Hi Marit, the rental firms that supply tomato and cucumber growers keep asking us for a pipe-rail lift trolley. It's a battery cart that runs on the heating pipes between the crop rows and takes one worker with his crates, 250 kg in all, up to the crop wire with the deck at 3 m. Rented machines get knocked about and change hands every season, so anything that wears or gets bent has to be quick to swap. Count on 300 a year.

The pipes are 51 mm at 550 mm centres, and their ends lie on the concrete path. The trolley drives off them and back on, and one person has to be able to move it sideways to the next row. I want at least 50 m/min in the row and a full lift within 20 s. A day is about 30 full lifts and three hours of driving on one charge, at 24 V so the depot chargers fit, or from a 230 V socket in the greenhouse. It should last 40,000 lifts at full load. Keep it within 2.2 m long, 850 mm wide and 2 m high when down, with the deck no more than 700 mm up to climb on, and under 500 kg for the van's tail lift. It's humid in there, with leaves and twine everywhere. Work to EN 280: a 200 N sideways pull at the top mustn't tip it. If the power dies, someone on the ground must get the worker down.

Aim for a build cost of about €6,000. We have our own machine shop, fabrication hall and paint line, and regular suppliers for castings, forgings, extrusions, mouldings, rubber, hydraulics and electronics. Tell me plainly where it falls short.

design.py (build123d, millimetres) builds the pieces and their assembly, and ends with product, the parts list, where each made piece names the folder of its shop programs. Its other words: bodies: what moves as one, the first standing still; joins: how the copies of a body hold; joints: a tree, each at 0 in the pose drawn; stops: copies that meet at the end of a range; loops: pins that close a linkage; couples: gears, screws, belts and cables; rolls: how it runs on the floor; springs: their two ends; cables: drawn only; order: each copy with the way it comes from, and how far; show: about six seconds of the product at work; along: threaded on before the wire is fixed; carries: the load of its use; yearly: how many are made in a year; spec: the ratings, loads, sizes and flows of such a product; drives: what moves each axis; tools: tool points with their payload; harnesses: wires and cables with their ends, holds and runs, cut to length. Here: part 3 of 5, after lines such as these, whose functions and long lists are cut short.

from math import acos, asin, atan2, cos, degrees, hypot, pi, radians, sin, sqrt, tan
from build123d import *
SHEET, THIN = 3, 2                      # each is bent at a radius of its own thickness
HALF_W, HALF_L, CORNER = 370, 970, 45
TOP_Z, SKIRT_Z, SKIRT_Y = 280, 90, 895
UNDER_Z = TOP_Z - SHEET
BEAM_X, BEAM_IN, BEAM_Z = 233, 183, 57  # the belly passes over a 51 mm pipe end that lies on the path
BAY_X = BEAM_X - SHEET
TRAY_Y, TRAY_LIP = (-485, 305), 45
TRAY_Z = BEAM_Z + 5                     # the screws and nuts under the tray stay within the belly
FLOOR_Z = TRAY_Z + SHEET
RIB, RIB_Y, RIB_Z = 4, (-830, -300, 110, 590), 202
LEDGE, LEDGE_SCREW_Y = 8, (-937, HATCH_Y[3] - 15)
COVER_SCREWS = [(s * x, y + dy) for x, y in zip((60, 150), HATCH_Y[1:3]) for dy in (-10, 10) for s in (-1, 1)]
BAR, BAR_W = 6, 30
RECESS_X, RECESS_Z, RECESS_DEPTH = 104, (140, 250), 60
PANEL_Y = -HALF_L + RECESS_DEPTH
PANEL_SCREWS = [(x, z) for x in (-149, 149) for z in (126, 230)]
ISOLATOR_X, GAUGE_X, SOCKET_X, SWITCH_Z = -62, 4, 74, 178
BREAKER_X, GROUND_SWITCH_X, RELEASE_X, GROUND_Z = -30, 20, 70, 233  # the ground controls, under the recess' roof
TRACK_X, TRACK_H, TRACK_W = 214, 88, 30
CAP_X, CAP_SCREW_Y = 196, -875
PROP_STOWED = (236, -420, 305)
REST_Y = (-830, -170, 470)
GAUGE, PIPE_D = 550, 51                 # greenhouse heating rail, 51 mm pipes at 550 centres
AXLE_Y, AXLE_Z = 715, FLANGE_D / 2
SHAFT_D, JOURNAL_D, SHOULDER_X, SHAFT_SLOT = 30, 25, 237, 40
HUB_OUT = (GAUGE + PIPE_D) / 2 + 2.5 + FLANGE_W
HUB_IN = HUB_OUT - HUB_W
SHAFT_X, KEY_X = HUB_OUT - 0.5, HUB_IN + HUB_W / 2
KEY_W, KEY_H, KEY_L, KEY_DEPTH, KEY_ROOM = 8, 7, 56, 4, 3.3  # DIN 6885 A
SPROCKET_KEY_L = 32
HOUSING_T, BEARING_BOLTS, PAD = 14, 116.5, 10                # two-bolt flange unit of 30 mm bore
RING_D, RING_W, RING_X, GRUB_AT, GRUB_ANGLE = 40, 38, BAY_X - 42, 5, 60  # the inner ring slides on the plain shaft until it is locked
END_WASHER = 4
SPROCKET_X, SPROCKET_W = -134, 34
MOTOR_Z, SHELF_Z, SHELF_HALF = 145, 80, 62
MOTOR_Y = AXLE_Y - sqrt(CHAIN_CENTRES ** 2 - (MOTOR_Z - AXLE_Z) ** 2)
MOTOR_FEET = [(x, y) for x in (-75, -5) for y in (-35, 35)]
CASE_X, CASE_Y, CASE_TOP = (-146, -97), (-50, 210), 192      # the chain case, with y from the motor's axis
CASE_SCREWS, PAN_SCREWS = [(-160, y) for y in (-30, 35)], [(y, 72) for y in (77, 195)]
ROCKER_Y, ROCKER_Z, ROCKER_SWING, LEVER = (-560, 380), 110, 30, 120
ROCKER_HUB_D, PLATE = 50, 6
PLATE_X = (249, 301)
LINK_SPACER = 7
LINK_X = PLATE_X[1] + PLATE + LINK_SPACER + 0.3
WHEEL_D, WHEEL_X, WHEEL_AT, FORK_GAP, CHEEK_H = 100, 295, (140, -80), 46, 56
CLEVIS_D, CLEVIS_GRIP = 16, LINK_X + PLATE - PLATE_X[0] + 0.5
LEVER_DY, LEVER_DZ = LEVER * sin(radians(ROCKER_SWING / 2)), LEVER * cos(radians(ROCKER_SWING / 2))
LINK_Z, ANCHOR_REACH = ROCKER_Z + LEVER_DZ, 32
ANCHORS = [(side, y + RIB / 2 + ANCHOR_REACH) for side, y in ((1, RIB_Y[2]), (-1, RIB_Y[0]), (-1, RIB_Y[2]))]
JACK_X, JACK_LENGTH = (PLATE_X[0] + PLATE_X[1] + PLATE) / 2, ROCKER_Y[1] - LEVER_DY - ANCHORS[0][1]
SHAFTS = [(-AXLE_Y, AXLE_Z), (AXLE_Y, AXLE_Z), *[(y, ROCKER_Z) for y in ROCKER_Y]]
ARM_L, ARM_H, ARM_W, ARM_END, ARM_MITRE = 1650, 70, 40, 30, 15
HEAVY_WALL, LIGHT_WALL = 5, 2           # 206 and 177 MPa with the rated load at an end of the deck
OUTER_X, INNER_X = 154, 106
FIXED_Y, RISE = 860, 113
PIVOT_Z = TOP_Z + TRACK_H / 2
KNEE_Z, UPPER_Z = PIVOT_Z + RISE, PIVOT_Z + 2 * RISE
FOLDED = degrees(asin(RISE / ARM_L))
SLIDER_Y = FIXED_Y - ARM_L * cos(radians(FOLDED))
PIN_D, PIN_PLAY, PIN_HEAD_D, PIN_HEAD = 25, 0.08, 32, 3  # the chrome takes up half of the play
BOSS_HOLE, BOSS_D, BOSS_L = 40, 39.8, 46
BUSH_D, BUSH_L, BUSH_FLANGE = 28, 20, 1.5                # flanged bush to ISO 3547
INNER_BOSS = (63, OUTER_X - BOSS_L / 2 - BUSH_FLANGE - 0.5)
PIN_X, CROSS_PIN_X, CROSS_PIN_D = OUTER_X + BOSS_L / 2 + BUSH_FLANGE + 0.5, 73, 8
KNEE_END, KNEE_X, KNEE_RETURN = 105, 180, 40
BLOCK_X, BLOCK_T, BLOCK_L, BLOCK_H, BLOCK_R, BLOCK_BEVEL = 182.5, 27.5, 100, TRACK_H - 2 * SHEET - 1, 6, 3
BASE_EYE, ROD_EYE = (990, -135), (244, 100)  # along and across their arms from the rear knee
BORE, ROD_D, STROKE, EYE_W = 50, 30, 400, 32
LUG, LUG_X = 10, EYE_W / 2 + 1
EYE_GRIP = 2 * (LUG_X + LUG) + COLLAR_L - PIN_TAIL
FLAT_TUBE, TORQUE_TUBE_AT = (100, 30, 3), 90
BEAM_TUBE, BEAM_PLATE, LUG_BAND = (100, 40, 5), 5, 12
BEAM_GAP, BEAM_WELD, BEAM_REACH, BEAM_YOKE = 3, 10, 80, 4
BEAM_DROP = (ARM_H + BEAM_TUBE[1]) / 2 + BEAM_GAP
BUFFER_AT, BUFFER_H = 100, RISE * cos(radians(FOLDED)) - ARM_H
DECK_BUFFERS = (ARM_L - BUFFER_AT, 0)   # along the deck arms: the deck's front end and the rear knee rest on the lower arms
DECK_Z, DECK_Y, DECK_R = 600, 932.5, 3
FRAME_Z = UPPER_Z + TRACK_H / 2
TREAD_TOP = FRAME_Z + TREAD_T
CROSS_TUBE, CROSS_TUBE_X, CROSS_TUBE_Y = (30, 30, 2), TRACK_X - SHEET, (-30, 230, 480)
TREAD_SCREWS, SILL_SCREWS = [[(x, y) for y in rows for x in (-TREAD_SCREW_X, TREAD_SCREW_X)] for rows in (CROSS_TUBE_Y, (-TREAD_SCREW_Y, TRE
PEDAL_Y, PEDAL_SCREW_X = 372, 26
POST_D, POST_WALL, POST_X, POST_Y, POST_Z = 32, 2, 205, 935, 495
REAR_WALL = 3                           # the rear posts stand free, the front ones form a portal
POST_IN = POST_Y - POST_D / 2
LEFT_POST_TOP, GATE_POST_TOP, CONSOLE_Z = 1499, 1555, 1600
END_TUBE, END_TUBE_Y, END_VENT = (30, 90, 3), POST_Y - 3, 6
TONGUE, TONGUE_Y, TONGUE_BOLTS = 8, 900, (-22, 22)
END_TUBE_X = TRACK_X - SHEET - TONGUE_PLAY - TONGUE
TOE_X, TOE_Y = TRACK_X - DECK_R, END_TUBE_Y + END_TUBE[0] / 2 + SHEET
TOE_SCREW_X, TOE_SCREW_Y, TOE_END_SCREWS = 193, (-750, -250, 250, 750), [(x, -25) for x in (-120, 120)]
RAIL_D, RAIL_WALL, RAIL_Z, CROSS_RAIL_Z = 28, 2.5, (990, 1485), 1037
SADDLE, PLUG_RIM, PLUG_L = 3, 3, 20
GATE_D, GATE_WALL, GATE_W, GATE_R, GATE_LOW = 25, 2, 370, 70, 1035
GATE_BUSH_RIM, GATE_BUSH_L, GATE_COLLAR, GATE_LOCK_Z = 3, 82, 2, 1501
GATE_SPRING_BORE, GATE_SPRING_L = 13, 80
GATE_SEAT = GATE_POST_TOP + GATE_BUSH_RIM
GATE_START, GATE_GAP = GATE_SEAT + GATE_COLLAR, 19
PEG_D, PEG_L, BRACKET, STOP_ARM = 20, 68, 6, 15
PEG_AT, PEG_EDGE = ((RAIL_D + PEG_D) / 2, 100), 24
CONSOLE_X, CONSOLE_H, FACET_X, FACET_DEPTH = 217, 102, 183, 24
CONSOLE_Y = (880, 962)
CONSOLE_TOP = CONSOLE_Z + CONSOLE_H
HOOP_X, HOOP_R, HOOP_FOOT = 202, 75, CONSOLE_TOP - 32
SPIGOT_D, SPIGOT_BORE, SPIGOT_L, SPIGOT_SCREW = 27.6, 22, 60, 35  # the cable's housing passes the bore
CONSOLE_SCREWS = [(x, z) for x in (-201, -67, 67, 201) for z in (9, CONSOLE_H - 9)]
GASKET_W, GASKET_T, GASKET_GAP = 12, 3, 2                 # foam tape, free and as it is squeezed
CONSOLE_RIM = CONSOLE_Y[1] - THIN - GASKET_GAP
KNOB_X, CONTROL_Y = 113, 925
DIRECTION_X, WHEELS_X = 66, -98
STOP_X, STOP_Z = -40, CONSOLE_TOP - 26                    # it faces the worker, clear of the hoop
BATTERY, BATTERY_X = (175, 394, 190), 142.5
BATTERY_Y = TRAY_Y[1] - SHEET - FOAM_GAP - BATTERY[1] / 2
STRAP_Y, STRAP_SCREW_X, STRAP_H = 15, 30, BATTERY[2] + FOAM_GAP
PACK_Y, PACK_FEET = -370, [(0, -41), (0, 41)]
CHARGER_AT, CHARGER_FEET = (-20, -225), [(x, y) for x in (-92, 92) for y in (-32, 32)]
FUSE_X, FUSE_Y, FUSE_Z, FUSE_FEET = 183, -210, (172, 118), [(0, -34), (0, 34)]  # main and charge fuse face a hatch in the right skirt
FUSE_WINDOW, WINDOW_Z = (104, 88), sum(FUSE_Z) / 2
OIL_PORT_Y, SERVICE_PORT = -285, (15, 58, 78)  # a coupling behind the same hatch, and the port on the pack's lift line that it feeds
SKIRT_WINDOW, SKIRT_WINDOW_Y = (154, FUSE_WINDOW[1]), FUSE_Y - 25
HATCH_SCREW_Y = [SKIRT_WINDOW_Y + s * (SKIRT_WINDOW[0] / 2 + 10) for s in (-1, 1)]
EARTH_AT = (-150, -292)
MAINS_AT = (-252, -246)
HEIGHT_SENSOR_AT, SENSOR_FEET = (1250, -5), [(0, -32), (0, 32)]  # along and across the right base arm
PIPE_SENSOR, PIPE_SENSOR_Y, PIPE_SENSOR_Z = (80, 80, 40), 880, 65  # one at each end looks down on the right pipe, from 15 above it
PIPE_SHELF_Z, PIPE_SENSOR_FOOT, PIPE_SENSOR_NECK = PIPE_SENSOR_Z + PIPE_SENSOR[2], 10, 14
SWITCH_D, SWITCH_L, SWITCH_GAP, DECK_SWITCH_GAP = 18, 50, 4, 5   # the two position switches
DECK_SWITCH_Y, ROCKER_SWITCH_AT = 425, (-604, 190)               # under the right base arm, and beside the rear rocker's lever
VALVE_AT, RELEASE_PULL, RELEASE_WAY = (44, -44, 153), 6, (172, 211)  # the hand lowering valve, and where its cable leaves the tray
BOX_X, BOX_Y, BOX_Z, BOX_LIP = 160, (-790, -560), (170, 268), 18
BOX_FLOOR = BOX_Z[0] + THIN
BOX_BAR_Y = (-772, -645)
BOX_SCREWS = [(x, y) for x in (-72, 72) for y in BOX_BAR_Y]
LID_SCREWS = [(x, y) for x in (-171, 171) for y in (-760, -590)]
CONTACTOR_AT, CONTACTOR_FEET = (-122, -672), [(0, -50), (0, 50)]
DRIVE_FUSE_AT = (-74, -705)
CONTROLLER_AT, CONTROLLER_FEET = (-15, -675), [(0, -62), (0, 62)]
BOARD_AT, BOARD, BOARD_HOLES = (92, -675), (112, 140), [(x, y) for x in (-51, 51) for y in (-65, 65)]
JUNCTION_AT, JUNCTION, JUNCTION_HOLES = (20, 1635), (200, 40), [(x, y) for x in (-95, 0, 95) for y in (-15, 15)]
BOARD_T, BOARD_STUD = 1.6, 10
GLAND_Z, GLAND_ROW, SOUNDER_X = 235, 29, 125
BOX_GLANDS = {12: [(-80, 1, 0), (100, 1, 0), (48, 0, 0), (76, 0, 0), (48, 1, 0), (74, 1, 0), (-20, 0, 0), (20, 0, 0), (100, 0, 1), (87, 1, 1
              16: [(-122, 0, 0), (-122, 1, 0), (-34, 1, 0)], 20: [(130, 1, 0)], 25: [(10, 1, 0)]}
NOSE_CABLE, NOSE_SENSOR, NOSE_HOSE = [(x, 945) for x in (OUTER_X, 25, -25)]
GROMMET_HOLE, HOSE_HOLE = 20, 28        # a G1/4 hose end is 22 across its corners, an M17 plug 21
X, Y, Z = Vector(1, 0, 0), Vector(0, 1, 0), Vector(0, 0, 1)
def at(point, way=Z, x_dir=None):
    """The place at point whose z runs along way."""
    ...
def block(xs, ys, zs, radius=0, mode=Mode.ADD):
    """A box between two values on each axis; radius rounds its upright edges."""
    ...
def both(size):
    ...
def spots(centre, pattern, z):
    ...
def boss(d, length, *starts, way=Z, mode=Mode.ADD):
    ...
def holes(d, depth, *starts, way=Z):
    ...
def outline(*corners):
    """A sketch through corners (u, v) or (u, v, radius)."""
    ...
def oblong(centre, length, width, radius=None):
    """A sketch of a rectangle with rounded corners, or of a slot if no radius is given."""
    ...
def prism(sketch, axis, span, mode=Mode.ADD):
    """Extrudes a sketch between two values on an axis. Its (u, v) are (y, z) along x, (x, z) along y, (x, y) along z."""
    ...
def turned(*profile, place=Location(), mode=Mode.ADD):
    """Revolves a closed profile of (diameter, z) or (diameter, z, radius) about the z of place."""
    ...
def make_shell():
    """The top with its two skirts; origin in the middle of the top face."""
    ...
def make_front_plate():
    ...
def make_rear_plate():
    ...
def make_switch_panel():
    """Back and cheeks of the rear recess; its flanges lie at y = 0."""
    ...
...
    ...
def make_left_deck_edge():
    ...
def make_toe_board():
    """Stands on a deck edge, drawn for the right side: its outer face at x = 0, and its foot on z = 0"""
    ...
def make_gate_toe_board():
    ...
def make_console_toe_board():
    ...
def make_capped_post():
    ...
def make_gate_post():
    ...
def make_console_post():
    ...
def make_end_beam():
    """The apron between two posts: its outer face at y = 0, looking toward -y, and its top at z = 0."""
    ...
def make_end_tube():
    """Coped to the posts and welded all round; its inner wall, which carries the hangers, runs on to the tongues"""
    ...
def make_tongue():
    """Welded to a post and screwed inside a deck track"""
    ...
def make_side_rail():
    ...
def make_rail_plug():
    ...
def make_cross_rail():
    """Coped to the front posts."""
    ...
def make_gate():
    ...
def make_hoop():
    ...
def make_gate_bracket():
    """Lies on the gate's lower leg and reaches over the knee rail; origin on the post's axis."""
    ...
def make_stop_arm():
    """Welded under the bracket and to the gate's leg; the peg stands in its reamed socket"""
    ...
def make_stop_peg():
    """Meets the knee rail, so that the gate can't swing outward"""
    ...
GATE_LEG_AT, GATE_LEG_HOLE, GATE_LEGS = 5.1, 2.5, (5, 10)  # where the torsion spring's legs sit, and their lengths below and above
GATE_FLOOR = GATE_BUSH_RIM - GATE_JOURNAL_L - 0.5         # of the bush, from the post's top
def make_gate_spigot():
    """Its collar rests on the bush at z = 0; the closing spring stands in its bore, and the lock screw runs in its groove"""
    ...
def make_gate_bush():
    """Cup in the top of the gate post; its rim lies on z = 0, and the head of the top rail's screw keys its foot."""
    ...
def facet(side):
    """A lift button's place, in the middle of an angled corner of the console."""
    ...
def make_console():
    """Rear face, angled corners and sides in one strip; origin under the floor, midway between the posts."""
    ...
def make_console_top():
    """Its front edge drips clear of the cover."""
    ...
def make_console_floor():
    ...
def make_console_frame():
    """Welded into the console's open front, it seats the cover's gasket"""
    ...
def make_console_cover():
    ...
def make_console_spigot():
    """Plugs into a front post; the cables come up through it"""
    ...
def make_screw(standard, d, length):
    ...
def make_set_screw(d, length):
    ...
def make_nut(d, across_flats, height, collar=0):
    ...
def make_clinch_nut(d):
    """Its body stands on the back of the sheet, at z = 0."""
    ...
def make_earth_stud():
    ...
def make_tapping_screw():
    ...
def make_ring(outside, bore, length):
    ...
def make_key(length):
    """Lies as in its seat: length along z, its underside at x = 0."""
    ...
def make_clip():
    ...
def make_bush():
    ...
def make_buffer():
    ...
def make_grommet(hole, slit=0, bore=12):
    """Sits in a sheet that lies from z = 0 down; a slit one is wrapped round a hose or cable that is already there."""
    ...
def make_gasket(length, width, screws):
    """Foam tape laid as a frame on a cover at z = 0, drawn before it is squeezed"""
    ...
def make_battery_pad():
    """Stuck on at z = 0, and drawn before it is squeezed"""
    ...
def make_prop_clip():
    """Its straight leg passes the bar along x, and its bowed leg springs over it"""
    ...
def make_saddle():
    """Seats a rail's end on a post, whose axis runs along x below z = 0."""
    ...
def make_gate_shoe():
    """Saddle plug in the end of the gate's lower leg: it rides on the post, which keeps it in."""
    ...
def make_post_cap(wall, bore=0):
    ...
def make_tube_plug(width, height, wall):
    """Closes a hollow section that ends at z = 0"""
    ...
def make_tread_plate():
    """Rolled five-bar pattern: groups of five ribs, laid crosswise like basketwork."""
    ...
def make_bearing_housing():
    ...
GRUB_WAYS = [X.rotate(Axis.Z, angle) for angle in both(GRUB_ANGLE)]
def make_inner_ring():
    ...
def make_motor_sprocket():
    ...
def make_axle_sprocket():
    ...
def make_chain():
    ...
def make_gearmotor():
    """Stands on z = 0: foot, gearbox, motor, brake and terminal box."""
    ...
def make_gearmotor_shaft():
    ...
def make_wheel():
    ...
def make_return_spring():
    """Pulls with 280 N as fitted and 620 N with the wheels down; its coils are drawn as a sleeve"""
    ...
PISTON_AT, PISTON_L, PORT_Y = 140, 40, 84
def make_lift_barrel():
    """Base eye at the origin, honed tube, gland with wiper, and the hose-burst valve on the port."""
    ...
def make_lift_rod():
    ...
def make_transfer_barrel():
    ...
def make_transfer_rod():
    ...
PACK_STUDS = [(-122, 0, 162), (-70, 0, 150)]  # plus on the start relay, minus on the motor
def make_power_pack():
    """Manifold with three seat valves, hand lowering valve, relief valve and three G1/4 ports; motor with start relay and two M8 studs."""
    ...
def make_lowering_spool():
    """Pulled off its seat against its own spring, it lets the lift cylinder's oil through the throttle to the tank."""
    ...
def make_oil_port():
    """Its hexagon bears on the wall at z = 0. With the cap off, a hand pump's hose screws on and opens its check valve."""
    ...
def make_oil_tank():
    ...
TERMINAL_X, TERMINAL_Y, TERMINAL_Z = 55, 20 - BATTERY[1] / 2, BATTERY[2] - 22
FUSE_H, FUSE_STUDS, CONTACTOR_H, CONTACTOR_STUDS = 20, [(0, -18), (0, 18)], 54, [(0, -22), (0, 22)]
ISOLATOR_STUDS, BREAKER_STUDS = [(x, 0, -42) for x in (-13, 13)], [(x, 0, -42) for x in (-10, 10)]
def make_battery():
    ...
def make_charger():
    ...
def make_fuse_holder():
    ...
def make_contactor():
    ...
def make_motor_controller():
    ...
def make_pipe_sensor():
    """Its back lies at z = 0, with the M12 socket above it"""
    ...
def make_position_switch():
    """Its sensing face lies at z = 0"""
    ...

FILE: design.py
def make_release_sleeve():
    """Goes through the panel and takes the end of the pull cable's sheath"""
    with BuildPart() as p:
        turned((6.1, 3), (18, 3), (18, 0), (12, 0), (12, -14), (10, -14), (10, -40), (5.2, -40), (5.2, -30), (8.1, -30),
               (8.1, RELEASE_PULL - 26), (6.1, RELEASE_PULL - 26))
    return p.part


def make_release_handle():
    with BuildPart() as p:
        solid_of([(8, -30), (8, -26), (6, -26), (6, 24)])
        prism(oblong((0, 26), 44, 10), "y", both(5))
    return p.part


def make_foot_switch():
    with BuildPart() as p:
        prism(outline((-27, 0), (27, 0), (27, 12, 3), (-27, 9, 3)), "x", both(37))
        holes(4, 7, *[(x, 0, 0) for x in both(PEDAL_SCREW_X)])
    return p.part


def button_barrel():
    boss(22, 34, way=-Z)  # M22 x 1, with its contacts inside


def make_stop_button():
    with BuildPart() as p:
        button_barrel()
        solid_of([(30, 0), (30, 8), (20, 10), (20, 18), (40, 18), (40, 30, 7)])
    return p.part


def make_sounder():
    with BuildPart() as p:
        button_barrel()
        solid_of([(30, 0), (30, 12, 3)])
    return p.part


def make_selector():
    with BuildPart() as p:
        button_barrel()
        solid_of([(29, 0), (29, 9, 2)])
        block(both(3.5), both(13), (9, 22), radius=2)
    return p.part


def make_twin_button():
    with BuildPart() as p:
        button_barrel()
        prism(oblong((0, 0), 27, 56), "z", (0, 7))
    return p.part


def make_button_cap():
    with BuildPart() as p:
        solid_of([(15, 0), (15, 4, 2)])
    return p.part


def make_potentiometer():
    with BuildPart() as p:
        solid_of([(24, -18), (24, 0), (10, 0), (10, 8), (6, 8), (6, 22)])
    return p.part


KNOB_SCREW_Z = 13


def make_knob():
    with BuildPart() as p:
        turned((21, 0), (28, 0), (27, 27, 2), (0, 27), (0, 19), (6, 19), (6, 7), (21, 7))
        holes(4, 14, (0, 0, KNOB_SCREW_Z), way=Y)
    return p.part


# ================================================================ places

def frame(z, slope):
    """A scissor frame: origin on its rear pin, y along its arms."""
    return Pos(0, SLIDER_Y, z) * Rot(slope * FOLDED, 0, 0)


def point(place, x, y, z):
    return (place * Pos(x, y, z)).position


def heading(place, x, y, z):
    return point(place, x, y, z) - place.position


SIDES = (1, -1)
BASE_ARMS, LOWER_ARMS, UPPER_ARMS, DECK_ARMS = frame(KNEE_Z, -1), frame(PIVOT_Z, 1), frame(UPPER_Z, -1), frame(KNEE_Z, 1)
MIDDLE = ARM_L / 2
# The six pivot axes, each on its outer frame and on what its pins are locked to: base, lower centre, rear knee, front knee, upper centre, deck.
DECK_PIVOT, BASE_PIVOT = Pos(0, FIXED_Y, UPPER_Z), Pos(0, FIXED_Y, PIVOT_Z)
OUTER_EYES = [BASE_ARMS * Pos(0, ARM_L, 0), BASE_ARMS * Pos(0, MIDDLE, 0), BASE_ARMS, UPPER_ARMS * Pos(0, ARM_L, 0), UPPER_ARMS * Pos(0, MIDDLE, 0), DECK_PIVOT]
# The spring pins lie along these places' z: level at the base and slanted under the deck, where a punch can drive them through.
INNER_EYES = [BASE_PIVOT * Rot(-90, 0, 0), LOWER_ARMS * Pos(0, MIDDLE, 0), DECK_ARMS, LOWER_ARMS * Pos(0, ARM_L, 0), DECK_ARMS * Pos(0, MIDDLE, 0),
              DECK_PIVOT * Rot(45, 0, 0)]
ARM_PLUGS = [pivot * at(X * s * x + way * ARM_END, way) for pivot, x, way in ((BASE_PIVOT, INNER_X, Z), (DECK_PIVOT, OUTER_X, -Y)) for s in SIDES]
CYLINDER_EYES = [BASE_ARMS * Pos(0, *BASE_EYE), DECK_ARMS * Pos(0, *ROD_EYE)]
CYLINDER_LINE = CYLINDER_EYES[1].position - CYLINDER_EYES[0].position
CYLINDER_L, CYLINDER = CYLINDER_LINE.length, at(CYLINDER_EYES[0].position, CYLINDER_LINE.normalized())
JACK = at((JACK_X, ANCHORS[0][1], LINK_Z), Y)
# Rear axle, drive axle, rear rocker, front rocker.
SHAFT_PLACES = [Pos(0, y, z) * Rot(ROCKER_SWING * (y in ROCKER_Y), 0, 0) for y, z in SHAFTS]
ROCKERS = SHAFT_PLACES[2:]
KEYED = SHAFT_PLACES[:2] + [rocker * Rot(180, 0, 0) for rocker in ROCKERS]  # the hubs' set screws face away from the wheels
INNER_RINGS = [at((s * RING_X, y, z), s * X, -Z) for y, z in SHAFTS for s in SIDES]
GRUB_SCREWS = [ring * at(Z * GRUB_AT + way * (SHAFT_D / 2 + 6), way, Z) for ring in INNER_RINGS for way in GRUB_WAYS]
WHEELS = [rocker * at((s * WHEEL_X, *WHEEL_AT), Y) for rocker in ROCKERS for s in SIDES]
LINK_PINS = [at((PLATE_X[0], y - LEVER_DY, LINK_Z), X) for y in ROCKER_Y]
ANCHOR_PINS = [at((s * PLATE_X[0], y, LINK_Z), s * X) for s, y in ANCHORS + [(-1, y - LEVER_DY) for y in ROCKER_Y]]
SPROCKETS = [(at((SPROCKET_X, MOTOR_Y, MOTOR_Z), X), JOURNAL_D), (at((SPROCKET_X, AXLE_Y, AXLE_Z), X), SHAFT_D)]
ENDS = [Location(), Rot(0, 0, 180)]     # the rear end as drawn, and the front end
TOE_SCREWS = ([Pos(s * TOE_SCREW_X, y, TREAD_TOP + 2 * THIN) for s in SIDES for y in TOE_SCREW_Y]
              + [end * at((x, -TOE_Y - THIN, DECK_Z + z), -Y) for end in ENDS for x, z in TOE_END_SCREWS])
RAIL_ENDS = [end * at((s * POST_X, -POST_IN, z), Y, Z) for end in ENDS for s in SIDES for z in RAIL_Z]
RAIL_SCREW_SEATS = [sqrt((POST_D / 2 - wall) ** 2 - 6.5 ** 2) - POST_D / 2 for wall in 4 * [REAR_WALL] + 4 * [POST_WALL]]
GATE, CONSOLE, PACK = Pos(POST_X, -POST_Y, 0), Pos(0, POST_Y, CONSOLE_Z), Pos(0, PACK_Y, FLOOR_Z)
BRACKET_Z = GATE_LOW + GATE_D / 2
BUTTONS = [CONSOLE * facet(s) for s in SIDES]
TOP_CONTROLS = [Pos(x, CONTROL_Y, CONSOLE_TOP) for x in (DIRECTION_X, WHEELS_X)]
STOP = at((STOP_X, CONSOLE_Y[0], STOP_Z), -Y)
ISOLATOR, GAUGE_PLACE, SOCKET = [at((x, PANEL_Y, SWITCH_Z), -Y) for x in (ISOLATOR_X, GAUGE_X, SOCKET_X)]
BREAKER, GROUND_SWITCH, RELEASE = [at((x, PANEL_Y, GROUND_Z), -Y) for x in (BREAKER_X, GROUND_SWITCH_X, RELEASE_X)]
LOWERING_VALVE, RELEASE_GROMMET = PACK * at(VALVE_AT, X), at((RELEASE_WAY[0], TRAY_Y[0], RELEASE_WAY[1]), -Y)
SOUNDER, PROP = at((SOUNDER_X, BOX_Y[0], GLAND_Z), -Y), at(PROP_STOWED, Y, Z)
SENSOR_PAD = BASE_ARMS * at((OUTER_X - ARM_W / 2, *HEIGHT_SENSOR_AT), -X, Z)
PIPE_SENSORS = [Pos(GAUGE / 2, s * PIPE_SENSOR_Y, PIPE_SHELF_Z) for s in SIDES]
DECK_SWITCH = Pos(OUTER_X, DECK_SWITCH_Y, PIVOT_Z + (FIXED_Y - DECK_SWITCH_Y) * tan(radians(FOLDED)) - ARM_H / 2 - DECK_SWITCH_GAP)
ROCKER_SWITCH, OIL_PORT = at((PLATE_X[0] - SWITCH_GAP, *ROCKER_SWITCH_AT), X), at((BEAM_X, OIL_PORT_Y, WINDOW_Z), X)

SWITCH_NUTS = [at((OUTER_X, DECK_SWITCH_Y, UNDER_Z), Z), at((OUTER_X, DECK_SWITCH_Y, UNDER_Z - SHEET), -Z),
               at((BEAM_X, *ROCKER_SWITCH_AT), X), at((BAY_X, *ROCKER_SWITCH_AT), -X)]
LID = Pos(0, BOX_MIDDLE, BOX_Z[1] + GASKET_GAP)
CONTROL_BOARD = Pos(*BOARD_AT, BOX_FLOOR + BOARD_STUD)
CONSOLE_BOARD = at((JUNCTION_AT[0], CONSOLE_Y[0] + THIN + BOARD_STUD, JUNCTION_AT[1]), Y, -X)
BOARD_FEET = [CONTROL_BOARD * Pos(*h) for h in BOARD_HOLES] + [CONSOLE_BOARD * Pos(*h) for h in JUNCTION_HOLES]
# The nuts on the power studs stand on one or two ring terminals
RING_T = 1.3
M8_TERMINALS = [at(spot, way) * Pos(0, 0, RING_T * rings) for spot, way, rings in (
    *[((s * BATTERY_X + pole * TERMINAL_X, BATTERY_Y + TERMINAL_Y, FLOOR_Z + TERMINAL_Z), Z, 1 + (s == pole)) for s in SIDES for pole in SIDES],
    *[(spot, Z, 2) for spot in spots(CONTACTOR_AT, CONTACTOR_STUDS, BOX_FLOOR + CONTACTOR_H)],
    *[(point(PACK, *stud), Z, rings) for rings, stud in enumerate(PACK_STUDS, 1)],
    *[(point(ISOLATOR, *stud), Y, rings) for rings, stud in zip((2, 1), ISOLATOR_STUDS)])]
FUSES = {"Main fuse-1": at((FUSE_X, FUSE_Y, FUSE_Z[0]), X, -Z), "Charge fuse-1": at((FUSE_X, FUSE_Y, FUSE_Z[1]), X, -Z),
         "Drive fuse-1": Pos(*DRIVE_FUSE_AT, BOX_FLOOR)}
M6_TERMINALS = [place * Pos(x, y, FUSE_H + RING_T * (1 + (name == "Main fuse-1" and y > 0))) for name, place in FUSES.items() for x, y in FUSE_STUDS]
DRIVE = Pos(0, MOTOR_Y, 0)
# Self-clinching nuts by thread and by the copy that they are pressed into
CLINCHED = {
    4: {"Fuse bracket-1": [at((FUSE_X - SHEET, y, z), -X) for y, z in FUSE_SCREWS],
        "Shell-1": [at((HALF_W - SHEET, y, WINDOW_Z), -X) for y in HATCH_SCREW_Y],
        "Motor shelf-1": [DRIVE * at((x, y, SHELF_Z - SHEET), -Z) for x, y in CASE_SCREWS],
        "Chain case-1": [DRIVE * at((CASE_X[0] + THIN, y, z), X) for y, z in PAN_SCREWS],
        "Switch panel-1": [at((x, PANEL_Y + THIN, z), Y) for x, z in SWITCH_SCREWS],
        "Electrical box-1": [at((x, y, BOX_Z[0]), -Z) for x, y, _ in BOX_UNIT_SCREWS] + [at((x, y, BOX_Z[1] - THIN), -Z) for x, y in LID_SCREWS],
        "Console frame-1": [at((x, CONSOLE_RIM - THIN, CONSOLE_Z + z), -Y) for x, z in CONSOLE_SCREWS]},
    5: {"Tray-1": [at(spot, -Z) for spot in spots((0, 0), COVER_SCREWS, UNDER_Z - SHEET) + spots(CHARGER_AT, CHARGER_FEET, TRAY_Z)],
        **{f"Sensor bracket-{k}": [place * Pos(*foot, SHEET) for foot in SENSOR_FEET] for k, place in enumerate(PIPE_SENSORS, 1)}},
    6: {"Tray-1": [at((x, STRAP_Y, TRAY_Z), -Z) for x in both(STRAP_SCREW_X)],
        **{beam: [at((s * CAP_X, CAP_SCREW_Y, UNDER_Z), -Z)] for beam, s in zip(("Right beam-1", "Left beam-1"), SIDES)}},
}
# Each gland by thread, with the thickness of its wall.
GLAND_PLACES = {d: [(at((x, BOX_Y[wall], GLAND_Z - row * GLAND_ROW), (-Y, Y)[wall]), THIN) for x, wall, row in places] for d, places in BOX_GLANDS.items()}
GLAND_PLACES[12].append((Pos(*NOSE_SENSOR, TOP_Z), SHEET))
GLAND_PLACES[16].append((Pos(*MAINS_AT, TOP_Z), SHEET))
# Tie bridges by the copy that they are welded to
BRIDGES = {
    "Right beam-1": [at((BAY_X, y, z), -X) for y, z in ((-770, 256), (-570, 256), (-400, 245), (-200, 267), (70, 267), (380, 267), (640, 267), (850, 225))]
    + [at((BEAM_IN + 9, y, UNDER_Z), -Z, Y) for y in (-130, 100, 330)],
    "Left beam-1": [at((-BAY_X, y, z), X) for y, z in ((-770, 256), (-570, 256), (-420, 252), (-100, 264), (160, 264), (400, 264), (620, 264), (800, 215))],
    "Base arm-1": [BASE_ARMS * at((OUTER_X, y, ARM_H / 2), Z, Y) for y in (1490, 1160, 830)]
    + [BASE_ARMS * at((OUTER_X - ARM_W / 2, y, z), -X) for y, z in ((560, 17), (220, -22), (1360, 0))],
    "Base arm-2": [BASE_ARMS * at((ARM_W / 2 - OUTER_X, y, z), X) for y, z in ((1360, 0), (1220, -6))],
    "Deck arm-2": [DECK_ARMS * at((-INNER_X, y, -ARM_H / 2), -Z, Y) for y in (220, 600, 990, 1380)],
    "Cross tube-3": [at((0, CROSS_TUBE_Y[2], FRAME_Z - CROSS_TUBE[1]), -Z, Y)],
    "End tube-2": [at((x, END_TUBE_Y, FRAME_Z - END_TUBE[1]), -Z) for x in (20, 110)],
    "Pivot beam-1": [at((OUTER_X + 4, FIXED_Y + 15, UNDER_Z - FLAT_TUBE[1]), -Z, Y)],
    "Switch panel-1": [at((x, PANEL_Y + THIN, z), Y) for x, z in ((35, 208), (-50, 130))],
    "Fuse bracket-1": [at((FUSE_X - SHEET, FUSE_Y, 165), -X, Z)],
}


def make_gate_spring():
    """Shuts the gate with 0.5 to 0.75 N m through an axial leg at each end; its coils are drawn as a sleeve"""
    with BuildPart() as p:
        turned((8, 0), (12.4, 0), (12.4, GATE_SPRING_L), (8, GATE_SPRING_L))
        boss(2, GATE_SPRING_L + sum(GATE_LEGS), (GATE_LEG_AT, 0, -GATE_LEGS[0]))
    return p.part


if __name__ == "__main__":
    cross_bar, ledge, rib, lug, pad, bridge = make_cross_bar(), make_cover_ledge(), make_wing_rib(), make_anchor_lug(), make_bearing_pad(), make_tie_bridge()
    shelf, stub, hanger, strap = make_recess_shelf(), make_pivot_stub(), make_pivot_hanger(), make_battery_strap()
    shaft, roller, spacer, end_washer, key = make_shaft(), make_roller(), make_spacer(), make_end_washer(), make_key(KEY_L)
    housing, ring, grub_screw, set_screw = make_bearing_housing(), make_inner_ring(), make_set_screw(6, 6), make_set_screw(6, 8)
    hub, rocker_plate, cheek, wheel = make_rocker_hub(), make_rocker_plate(), make_fork_cheek(), make_wheel()
    link_pin, anchor_pin, clip, return_spring = make_link_pin(), make_anchor_pin(), make_clip(), make_return_spring()
    base_arm, deck_arm, sliding_arm, slider_axle, slide_block = make_base_arm(), make_deck_arm(), make_sliding_arm(), make_slider_axle(), make_slide_block()
    outer_boss, inner_boss, knee_tube, bush, buffer = make_outer_boss(), make_inner_boss(), make_knee_tube(), make_bush(), make_buffer()
    pivot_pin, cylinder_pin, spring_pin = make_pivot_pin(), make_cylinder_pin(), make_ring(CROSS_PIN_D, 5, BOSS_HOLE)
    base_lug, rod_lug, cross_tube, console_post = make_base_lug(), make_rod_lug(), make_cross_tube(), make_console_post()
    end_beam, end_tube, tongue, side_rail, rail_plug, saddle = make_end_beam(), make_end_tube(), make_tongue(), make_side_rail(), make_rail_plug(), make_saddle()
    console_spigot, twin_button, selector = make_console_spigot(), make_twin_button(), make_selector()
    arm_plug, beam_plate, track_cap, prop_eye = make_tube_plug(ARM_W, ARM_H, HEAVY_WALL), make_beam_plate(), make_track_cap(), make_prop_eye()
    battery, battery_pad, fuse_holder = make_battery(), make_battery_pad(), make_fuse_holder()
    sensor_bracket, pipe_sensor, position_switch, beam_yoke = make_sensor_bracket(), make_pipe_sensor(), make_position_switch(), make_beam_yoke()
    grommet, hose_grommet = make_grommet(GROMMET_HOLE), make_grommet(HOSE_HOLE, 0.3)
    console_gasket = make_gasket(2 * CONSOLE_X - 6, CONSOLE_H - 6, [(x, z - CONSOLE_H / 2) for x, z in CONSOLE_SCREWS])
    lid_gasket = make_gasket(2 * (BOX_X + BOX_LIP) - 2, 2 * BOX_HALF - THIN + GASKET_W, [(x, y - BOX_MIDDLE) for x, y in LID_SCREWS])
    m3x8, m4x8, m4x10, m4x12, m5x6, m5x10, m5x16, m6x10, m6x16, m8x12, m8x16 = [make_screw("ISO7380", d, length) for d, length in (
        (3, 8), (4, 8), (4, 10), (4, 12), (5, 6), (5, 10), (5, 16), (6, 10), (6, 16), (8, 12), (8, 16))]
    cap_m8x16, cap_m8x25, cap_m10x30 = make_screw("ISO4762", 8, 16), make_screw("ISO4762", 8, 25), make_screw("ISO4762", 10, 30)
    clinch_nut = {d: make_clinch_nut(d) for d in CLINCHED}
    bearing_feet = [at((s * (BAY_X - HOUSING_T), y + dy, z), -s * X) for s in SIDES for y, z in SHAFTS for dy in both(BEARING_BOLTS / 2)]
    motor_feet = [DRIVE * at((x, y, SHELF_Z - SHEET), -Z) for x, y in MOTOR_FEET]
    shaft_ends, forks = [[(place, s) for place in places for s in SIDES] for places in (KEYED, ROCKERS)]

    assembly = Compound(children=[
        Pos(0, 0, TOP_Z) * make_shell(),  # Shell-1
        Pos(0, -HALF_L, 0) * make_rear_plate(),  # Rear plate-1
        ENDS[1] * Pos(0, -HALF_L, 0) * make_front_plate(),  # Front plate-1
        Pos(BEAM_X, 0, 0) * make_right_beam(),  # Right beam-1
        Pos(-BEAM_X, 0, 0) * make_left_beam(),  # Left beam-1
        Location() * make_tray(),  # Tray-1
        Pos(FUSE_X, FUSE_Y, 0) * make_fuse_bracket(),  # Fuse bracket-1
        Pos(HALF_W, SKIRT_WINDOW_Y, WINDOW_Z) * make_fuse_hatch(),  # Fuse hatch-1
        *[at((HALF_W + THIN, y, WINDOW_Z), X) * m4x8 for y in HATCH_SCREW_Y],  # Hatch screw
        *[Pos(BEAM_X, s * PIPE_SENSOR_Y, PIPE_SHELF_Z) * sensor_bracket for s in SIDES],  # Sensor bracket
        Pos(OUTER_X, DECK_SWITCH_Y, UNDER_Z) * make_switch_tab(),  # Switch tab-1
        Pos(0, MOTOR_Y, SHELF_Z) * make_motor_shelf(),  # Motor shelf-1
        Pos(0, FIXED_Y - 10, UNDER_Z - FLAT_TUBE[1] / 2) * make_pivot_beam(),  # Pivot beam-1
        *[Pos(0, y, BOX_Z[0] - BAR) * cross_bar for y in BOX_BAR_Y],  # Cross bar
        Pos(0, BATTERY_Y - BATTERY[1] / 2 - BAR_W / 2, FLOOR_Z) * cross_bar,  # Cross bar-3
        Pos(0, LEDGE_SCREW_Y[0], UNDER_Z) * ledge,  # Cover ledge-1
        Pos(0, LEDGE_SCREW_Y[1], UNDER_Z) * ENDS[1] * ledge,  # Cover ledge-2
        *[Pos(s * BEAM_X, y, RIB_Z) * ENDS[s < 0] * rib for s in SIDES for y in RIB_Y],  # Wing rib
        *[Pos(s * (x + PLATE / 2), y, LINK_Z) * lug for s, y in ANCHORS for x in PLATE_X],  # Anchor lug
        *[Pos(x + PLATE / 2, RIB_Y[2] - RIB / 2, UNDER_Z) * make_thrust_gusset() for x in PLATE_X],  # Thrust gusset
        *[Pos(s * (BEAM_IN + 5), y, UNDER_Z) * make_cover_rest() for s in SIDES for y in REST_Y],  # Cover rest
        *[Pos(s * (BEAM_X + PAD / 2), y, z) * pad for s in SIDES for y, z in SHAFTS],  # Bearing pad
        Pos(TRACK_X, 0, PIVOT_Z) * make_right_track(),  # Right track-1
        Pos(-TRACK_X, 0, PIVOT_Z) * make_left_track(),  # Left track-1
        *[Pos(s * CAP_X, CAP_SCREW_Y, TOP_Z + SHEET) * track_cap for s in SIDES],  # Track cap
        *[Pos(s * CAP_X, CAP_SCREW_Y, TOP_Z + SHEET + THIN) * m6x16 for s in SIDES],  # Cap screw
        *[Pos(*PROP_STOWED) * Pos(0, y, 0) * prop_eye for y in (0, 2 * TRACK_X - SHEET)],  # Prop eye
        PROP * make_prop_bar(),  # Prop bar-1
        PROP * at((-BOSS_HOLE / 2, 0, -CROSS_PIN_D / 2), X) * spring_pin,  # Prop head-1
        PROP * Pos(0, 0, PROP_CLIP_AT) * make_prop_clip(),  # Prop clip-1
        *[BASE_PIVOT * Pos(s * INNER_X, 0, 0) * Rot(-90, 0, 0) * stub for s in SIDES],  # Pivot stub
        *[place * bridge for places in BRIDGES.values() for place in places],  # Tie bridge
        *[place * clinch_nut[4] for places in CLINCHED[4].values() for place in places],  # Clinch nut M4
        *[place * clinch_nut[5] for places in CLINCHED[5].values() for place in places],  # Clinch nut M5
        *[place * clinch_nut[6] for places in CLINCHED[6].values() for place in places],  # Clinch nut M6
        Pos(0, 0, UNDER_Z) * make_rear_cover(),  # Rear cover-1
        Pos(0, 0, UNDER_Z) * make_battery_cover(),  # Battery cover-1
        Pos(0, 0, UNDER_Z) * make_drive_cover(),  # Drive cover-1
        *[Pos(x, y, TOP_Z) * m5x10 for x, y in COVER_SCREWS],  # Cover screw
        *[Pos(0, y, TOP_Z) * m8x12 for y in LEDGE_SCREW_Y],  # Ledge screw
        Pos(0, SHEET - HALF_L, 0) * make_switch_panel(),  # Switch panel-1
        *[Pos(0, SHEET - HALF_L, z) * shelf for z in (RECESS_Z[0] - THIN, RECESS_Z[1])],  # Recess shelf
        *[at((x, -HALF_L, z), -Y) * m6x16 for x, z in PANEL_SCREWS],  # Panel screw
        *[at((x, SHEET + THIN - HALF_L, z), Y) * make_nut(6, 10, 5.2, 1.8) for x, z in PANEL_SCREWS],  # Panel nut

        *[place * at((0, 0, 0), X) * shaft for place in KEYED[2:]],  # Shaft
        SHAFT_PLACES[0] * at((0, 0, 0), X) * make_idle_axle(),  # Idle axle-1
        SHAFT_PLACES[1] * at((0, 0, 0), X) * make_drive_axle(),  # Drive axle-1
        *[at((s * BAY_X, y, z), -s * X) * housing for y, z in SHAFTS for s in SIDES],  # Bearing housing
        *[place * ring for place in INNER_RINGS],  # Bearing inner ring
        *[place * grub_screw for place in GRUB_SCREWS],  # Grub screw
        *[place * make_ring(20, 10.5, 2) for place in bearing_feet],  # Bearing washer
        *[place * Pos(0, 0, 2) * cap_m10x30 for place in bearing_feet],  # Bearing screw
        *[place * at((s * HUB_IN, 0, 0), -s * X) * spacer for place, s in shaft_ends[:4]],  # Spacer
        *[place * at((s * KEY_X, d / 2 - KEY_DEPTH, 0), X) * key for (place, s), d in zip(shaft_ends, 4 * [JOURNAL_D] + 4 * [SHAFT_D])],  # Key
        *[place * Pos(d / 2 - KEY_DEPTH, 0, SPROCKET_W / 2) * make_key(SPROCKET_KEY_L) for place, d in SPROCKETS],  # Sprocket key
        *[place * at((s * HUB_IN, 0, 0), s * X) * roller for place, s in shaft_ends[:4]],  # Roller
        *[place * at((s * HUB_OUT, 0, 0), s * X) * end_washer for place, s in shaft_ends],  # End washer
        *[place * at((s * (HUB_OUT + END_WASHER), 0, 0), s * X) * cap_m8x16 for place, s in shaft_ends],  # End screw
        Pos(0, MOTOR_Y, SHELF_Z) * make_gearmotor(),  # Gearmotor-1
        SPROCKETS[0][0] * make_gearmotor_shaft(),  # Gearmotor shaft-1
        SPROCKETS[0][0] * make_motor_sprocket(),  # Motor sprocket-1
        SPROCKETS[1][0] * make_axle_sprocket(),  # Axle sprocket-1
        SPROCKETS[0][0] * make_chain(),  # Chain-1
        *[place * at((d / 2 - KEY_DEPTH + KEY_H + 8, 0, SPROCKET_W - 10), X) * set_screw for place, d in SPROCKETS],  # Set screw
        *[place * make_ring(16, 8.4, 1.6) for place in motor_feet],  # Motor washer
        *[place * Pos(0, 0, 1.6) * cap_m8x16 for place in motor_feet],  # Motor screw
        DRIVE * make_chain_case(),  # Chain case-1
        DRIVE * Pos(CASE_X[1], 0, 0) * make_case_back(),  # Case back-1
        DRIVE * make_chain_pan(),  # Chain pan-1
        *[DRIVE * Pos(x, y, SHELF_Z + THIN) * m4x8 for x, y in CASE_SCREWS],  # Case screw
        *[DRIVE * at((CASE_X[0] - THIN, y, z), -X) * m4x8 for y, z in PAN_SCREWS],  # Pan screw

        *[place * at((s * HUB_IN, 0, 0), s * X) * hub for place, s in shaft_ends[4:]],  # Rocker hub
        *[place * at((s * KEY_X, SHAFT_D / 2 - KEY_DEPTH + KEY_H + 8, 0), Y) * set_screw for place, s in shaft_ends[4:]],  # Hub screw
        *[place * Pos(s * (x + PLATE / 2), 0, 0) * rocker_plate for place, s in forks for x in PLATE_X],  # Rocker plate
        *[place * Pos(s * WHEEL_X, WHEEL_AT[0] + dy, WHEEL_AT[1]) * ENDS[s < 0] * cheek for place, s in forks for dy in both((FORK_GAP + PLATE) / 2)],  # Fork cheek
        *[place * wheel for place in WHEELS],  # Transfer wheel
        *[place * Pos(0, 0, -FORK_GAP / 2) * make_ring(20, 12.2, FORK_GAP) for place in WHEELS],  # Wheel sleeve
        *[place * Pos(0, 0, FORK_GAP / 2 + PLATE) * make_screw("ISO4017", 12, 80) for place in WHEELS],  # Wheel bolt
        *[place * at((0, 0, -FORK_GAP / 2 - PLATE), -Z) * make_nut(12, 18, 10.8, 3.6) for place in WHEELS],  # Wheel nut
        Pos(LINK_X, sum(ROCKER_Y) / 2 - LEVER_DY, LINK_Z) * make_rocker_link(),  # Rocker link-1
        *[place * link_pin for place in LINK_PINS],  # Link pin
        *[place * Pos(0, 0, PLATE_X[1] + PLATE - PLATE_X[0]) * make_ring(30, CLEVIS_D, LINK_SPACER) for place in LINK_PINS],  # Link spacer
        *[place * anchor_pin for place in ANCHOR_PINS],  # Anchor pin
        *[place * Pos(0, 0, ANCHOR_GRIP) * clip for place in ANCHOR_PINS],  # Clip
        *[place * Pos(0, 0, CLEVIS_GRIP) * clip for place in LINK_PINS],  # Clip
        JACK * make_transfer_barrel(),  # Transfer barrel-1
        JACK * make_transfer_rod(),  # Transfer rod-1
        *[at((-JACK_X, y, LINK_Z), Y) * return_spring for _, y in ANCHORS[1:]],  # Return spring

        *[BASE_ARMS * Pos(s * OUTER_X, 0, 0) * base_arm for s in SIDES],  # Base arm
        *[LOWER_ARMS * Pos(s * INNER_X, 0, 0) * sliding_arm for s in SIDES],  # Sliding arm
        *[UPPER_ARMS * Pos(s * OUTER_X, ARM_L, 0) * ENDS[1] * sliding_arm for s in SIDES],  # Sliding arm
        *[DECK_ARMS * Pos(s * INNER_X, 0, 0) * deck_arm for s in SIDES],  # Deck arm
        BASE_ARMS * Pos(0, -KNEE_END, 0) * make_knee_plate(),  # Knee plate-1
        LOWER_ARMS * Pos(0, -ARM_END, 0) * Rot(ARM_MITRE, 0, 0) * make_foot_plate(),  # Foot plate-1
        BASE_ARMS * Pos(0, BASE_EYE[0], -BEAM_DROP) * make_cylinder_beam(),  # Cylinder beam-1
        *[BASE_ARMS * Pos(s * (OUTER_X + (ARM_W + BEAM_PLATE) / 2), BASE_EYE[0], 0) * beam_plate for s in SIDES],  # Beam plate
        *[BASE_ARMS * Pos(s * (OUTER_X - (ARM_W + BEAM_YOKE) / 2), BASE_EYE[0], 0) * beam_yoke for s in SIDES],  # Beam yoke
        SENSOR_PAD * make_sensor_pad(),  # Sensor pad-1
        DECK_ARMS * Pos(0, TORQUE_TUBE_AT, 0) * make_torque_tube(),  # Torque tube-1
        *[CYLINDER_EYES[0] * Pos(s * (LUG_X + LUG / 2), 0, 0) * base_lug for s in SIDES],  # Base lug
        *[CYLINDER_EYES[1] * Pos(s * (LUG_X + LUG / 2), 0, 0) * rod_lug for s in SIDES],  # Rod lug
        *[place * at((s * (OUTER_X - BOSS_L / 2), 0, 0), s * X) * outer_boss for place in OUTER_EYES for s in SIDES],  # Outer boss

        *[INNER_EYES[k] * at((s * INNER_BOSS[0], 0, 0), s * X, Z) * inner_boss for k in (0, 1, 4) for s in SIDES],  # Inner boss
        *[INNER_EYES[k] * at((-INNER_BOSS[1], 0, 0), X, Z) * knee_tube for k in (2, 3, 5)],  # Knee tube
        *[place * at((s * OUTER_X + way * BOSS_L / 2, 0, 0), way * X) * bush for way in SIDES for place in OUTER_EYES for s in SIDES],  # Bush
        *[place * at((-LUG_X - LUG, 0, 0), -X, Y) * make_pin_collar() for place in CYLINDER_EYES],  # Pin collar
        *[place * at((s * PIN_X, 0, 0), -s * X, Z) * pivot_pin for place in INNER_EYES for s in SIDES],  # Pivot pin
        *[place * at((LUG_X + LUG, 0, 0), -X, Y) * cylinder_pin for place in CYLINDER_EYES],  # Cylinder pin
        *[place * Pos(s * CROSS_PIN_X, 0, -BOSS_HOLE / 2) * spring_pin for place in INNER_EYES for s in SIDES],  # Spring pin
        *[place * at((LUG_X + LUG - EYE_GRIP, -BOSS_HOLE / 2, 0), Y) * spring_pin for place in CYLINDER_EYES],  # Spring pin
        *[place * at((0, 0, 0), X) * slider_axle for place in (LOWER_ARMS, UPPER_ARMS)],  # Slider axle
        *[at((s * BLOCK_X, SLIDER_Y, z), s * X) * slide_block for z in (PIVOT_Z, UPPER_Z) for s in SIDES],  # Slide block
        *[BASE_ARMS * Pos(s * OUTER_X, BUFFER_AT, ARM_H / 2) * buffer for s in SIDES],  # Buffer
        *[DECK_ARMS * at((s * INNER_X, y, -ARM_H / 2), -Z) * buffer for y in DECK_BUFFERS for s in SIDES],  # Buffer
        CYLINDER * make_lift_barrel(),  # Lift barrel-1
        CYLINDER * make_lift_rod(),  # Lift rod-1
        CYLINDER * Pos(0, 0, PISTON_AT + 15) * make_ring(BORE + 1.6, BORE - 10, 7),  # Piston seal-1
        *[place * at((-EYE_W / 2, 0, 0), X) * make_ring(BUSH_D, PIN_D, EYE_W) for place in CYLINDER_EYES],  # Eye bush
        *[place * arm_plug for place in ARM_PLUGS],  # Arm plug

        Pos(TRACK_X, 0, UPPER_Z) * make_right_deck_track(),  # Right deck track-1
        Pos(-TRACK_X, 0, UPPER_Z) * make_left_deck_track(),  # Left deck track-1
        *[Pos(0, y, FRAME_Z - CROSS_TUBE[1] / 2) * cross_tube for y in CROSS_TUBE_Y],  # Cross tube
        Pos(TRACK_X, 0, UPPER_Z) * make_right_deck_edge(),  # Right deck edge-1
        Pos(-TRACK_X, 0, UPPER_Z) * make_left_deck_edge(),  # Left deck edge-1
        Pos(0, 0, FRAME_Z) * make_tread_plate(),  # Tread plate-1
        *[Pos(x, y, TREAD_TOP) * make_tapping_screw() for x, y in TREAD_SCREWS],  # Tread screw
        *[Pos(x, y, TREAD_TOP) * m4x12 for x, y in SILL_SCREWS],  # Sill screw
        *[end * Pos(TOE_X, 0, TREAD_TOP + THIN) * make_toe_board() for end in ENDS],  # Toe board
        Pos(0, -TOE_Y, DECK_Z) * make_gate_toe_board(),  # Gate toe board-1
        ENDS[1] * Pos(0, -TOE_Y, DECK_Z) * make_console_toe_board(),  # Console toe board-1
        *[place * m4x8 for place in TOE_SCREWS],  # Toe screw
        Pos(0, PEDAL_Y, TREAD_TOP) * make_foot_switch(),  # Foot switch-1
        *[at((x, PEDAL_Y, FRAME_Z), -Z) * m4x10 for x in both(PEDAL_SCREW_X)],  # Pedal screw
        Pos(POST_X, -POST_Y, POST_Z) * make_gate_post(),  # Gate post-1
        Pos(-POST_X, -POST_Y, POST_Z) * make_capped_post(),  # Capped post-1
        *[ENDS[1] * Pos(s * POST_X, -POST_Y, POST_Z) * console_post for s in SIDES],  # Console post
        *[end * Pos(0, -END_TUBE_Y - END_TUBE[0] / 2 - SHEET, DECK_Z) * end_beam for end in ENDS],  # End beam
        *[end * Pos(0, -END_TUBE_Y, FRAME_Z - END_TUBE[1] / 2) * end_tube for end in ENDS],  # End tube
        *[end * Pos(s * (END_TUBE_X + TONGUE / 2), -TONGUE_Y, UPPER_Z) * ENDS[1] * tongue for end in ENDS for s in SIDES],  # Tongue
        *[at((s * (TRACK_X + THIN), y, UPPER_Z + z), s * X) * m8x16 for y in both(TONGUE_Y) for s in SIDES for z in TONGUE_BOLTS],  # Frame screw
        *[DECK_PIVOT * Pos(s * OUTER_X, 0, 0) * hanger for s in SIDES],  # Pivot hanger
        Pos(0, POST_Y, CROSS_RAIL_Z) * make_cross_rail(),  # Cross rail-1
        *[Pos(s * POST_X, 0, z) * side_rail for s in SIDES for z in RAIL_Z],  # Side rail
        *[place * Pos(0, 0, SADDLE) * rail_plug for place in RAIL_ENDS],  # Rail plug
        *[place * saddle for place in RAIL_ENDS],  # Saddle
        *[place * at((0, 0, seat), -Z) * cap_m8x25 for place, seat in zip(RAIL_ENDS, RAIL_SCREW_SEATS)],  # Rail screw
        Pos(-POST_X, -POST_Y, LEFT_POST_TOP) * make_post_cap(REAR_WALL),  # Post cap-1
        at((POST_X, POST_Y, POST_Z), -Z) * make_post_cap(POST_WALL, 14),  # Post grommet-1
        GATE * Pos(0, 0, GATE_START) * make_gate(),  # Gate-1
        GATE * Pos(0, 0, GATE_SEAT) * make_gate_spigot(),  # Gate spigot-1
        GATE * Pos(0, 0, GATE_POST_TOP) * make_gate_bush(),  # Gate bush-1
        GATE * Pos(0, 0, GATE_POST_TOP + GATE_FLOOR) * make_gate_spring(),  # Gate spring-1
        GATE * at((-POST_D / 2, 0, GATE_LOCK_Z), -X) * m4x8,  # Gate screw-1
        GATE * at((-GATE_GAP, 0, GATE_LOW), X) * make_gate_shoe(),  # Gate shoe-1
        GATE * Pos(0, 0, BRACKET_Z) * make_gate_bracket(),  # Gate bracket-1
        GATE * Pos(0, 0, BRACKET_Z) * make_stop_arm(),  # Stop arm-1
        GATE * Pos(*PEG_AT, BRACKET_Z) * make_stop_peg(),  # Stop peg-1
        GATE * Pos(*PEG_AT, BRACKET_Z + BRACKET) * make_screw("ISO4017", 8, 16),  # Peg screw-1

        CONSOLE * make_console(),  # Console-1
        CONSOLE * Pos(0, 0, CONSOLE_H - THIN) * make_console_top(),  # Console top-1
        CONSOLE * make_console_floor(),  # Console floor-1
        Pos(0, CONSOLE_RIM, CONSOLE_Z) * make_console_frame(),  # Console frame-1
        *[CONSOLE * Pos(s * POST_X, 0, -SPIGOT_L) * console_spigot for s in SIDES],  # Console spigot
        *[CONSOLE * at((s * POST_X, POST_D / 2, -SPIGOT_SCREW), Y) * m5x6 for s in SIDES],  # Spigot screw
        Pos(0, POST_Y, HOOP_FOOT) * make_hoop(),  # Hoop-1
        Pos(0, CONSOLE_Y[1], CONSOLE_Z) * make_console_cover(),  # Console cover-1
        at((0, CONSOLE_Y[1] - THIN, CONSOLE_Z + CONSOLE_H / 2), Y) * console_gasket,  # Console gasket-1
        *[at((x, CONSOLE_Y[1], CONSOLE_Z + z), Y) * m4x10 for x, z in CONSOLE_SCREWS],  # Console screw
        STOP * make_stop_button(),  # Stop button-1
        TOP_CONTROLS[0] * selector,  # Direction switch-1
        TOP_CONTROLS[1] * selector,  # Wheel switch-1
        *[place * twin_button for place in BUTTONS],  # Lift button
        *[place * Pos(0, y, 7) * make_button_cap() for place in BUTTONS for y in both(14)],  # Button cap
        *[place * at((0, 0, -THIN), -Z) * make_ring(28, 22, 6) for place in [STOP, *TOP_CONTROLS, *BUTTONS, SOUNDER]],  # Button ring
        Pos(KNOB_X, CONTROL_Y, CONSOLE_TOP - THIN) * make_potentiometer(),  # Potentiometer-1
        Pos(KNOB_X, CONTROL_Y, CONSOLE_TOP) * make_nut(10, 16, 5),  # Potentiometer nut-1
        Pos(KNOB_X, CONTROL_Y, CONSOLE_TOP + 1) * make_knob(),  # Speed knob-1
        at((KNOB_X, CONTROL_Y + 13, CONSOLE_TOP + 1 + KNOB_SCREW_Z), Y) * make_set_screw(4, 10),  # Knob screw-1
        CONSOLE_BOARD * make_console_board(),  # Console board-1

        *[Pos(s * BATTERY_X, BATTERY_Y, FLOOR_Z) * battery for s in SIDES],  # Battery
        *[Pos(0, STRAP_Y, FLOOR_Z) * end * strap for end in ENDS],  # Battery strap
        *[at((s * BATTERY_X, STRAP_Y, FLOOR_Z + STRAP_H), -Z) * battery_pad for s in SIDES],  # Battery pad
        *[at((s * BATTERY_X, TRAY_Y[1] - SHEET, FLOOR_Z + 24), -Y) * battery_pad for s in SIDES],  # Battery pad
        *[Pos(s * STRAP_SCREW_X, STRAP_Y, FLOOR_Z + THIN) * m6x10 for s in SIDES],  # Strap screw
        PACK * make_power_pack(),  # Power pack-1
        PACK * make_oil_tank(),  # Oil tank-1
        LOWERING_VALVE * make_lowering_spool(),  # Lowering spool-1
        OIL_PORT * make_oil_port(),  # Oil port-1
        OIL_PORT * at((0, 0, -SHEET), -Z) * make_nut(16, 22, 6),  # Port nut-1
        *[at(spot, -Z) * m8x16 for spot in spots((0, PACK_Y), PACK_FEET, TRAY_Z)],  # Pack screw
        Pos(*CHARGER_AT, FLOOR_Z) * make_charger(),  # Charger-1
        *[Pos(*spot) * m5x10 for spot in spots(CHARGER_AT, CHARGER_FEET, FLOOR_Z + 4)],  # Charger screw
        Pos(*EARTH_AT, TRAY_Z) * make_earth_stud(),  # Earth stud-1
        Pos(*EARTH_AT, FLOOR_Z + RING_T) * make_nut(6, 10, 5.2, 1.8),  # Earth nut-1
        FUSES["Main fuse-1"] * fuse_holder,  # Main fuse-1
        FUSES["Charge fuse-1"] * fuse_holder,  # Charge fuse-1
        *[at((FUSE_X + 4, y, z), X) * m4x10 for y, z in FUSE_SCREWS],  # Fuse screw
        Pos(0, BOX_MIDDLE, BOX_Z[0]) * make_electrical_box(),  # Electrical box-1
        Pos(0, BOX_Y[0], BOX_Z[0]) * make_box_rear_wall(),  # Box rear wall-1
        Pos(0, BOX_Y[1] - THIN, BOX_Z[0]) * make_box_front_wall(),  # Box front wall-1
        SOUNDER * make_sounder(),  # Sounder-1
        LID * make_box_lid(),  # Box lid-1
        LID * lid_gasket,  # Lid gasket-1
        *[Pos(x, y, BOX_FLOOR) * m6x10 for x, y in BOX_SCREWS],  # Box screw
        *[Pos(x, y, BOX_Z[1] + GASKET_GAP + THIN) * m4x10 for x, y in LID_SCREWS],  # Lid screw
        Pos(*CONTACTOR_AT, BOX_FLOOR) * make_contactor(),  # Contactor-1
        FUSES["Drive fuse-1"] * fuse_holder,  # Drive fuse-1
        Pos(*CONTROLLER_AT, BOX_FLOOR) * make_motor_controller(),  # Motor controller-1
        *[Pos(*spot) * m4x10 for spot in BOX_UNIT_SCREWS],  # Unit screw
        *[place * make_nut(8, 13, 6.8) for place in M8_TERMINALS],  # Terminal nut
        *[place * make_nut(6, 10, 5.2) for place in M6_TERMINALS],  # Fuse nut
        CONTROL_BOARD * make_control_board(),  # Control board-1
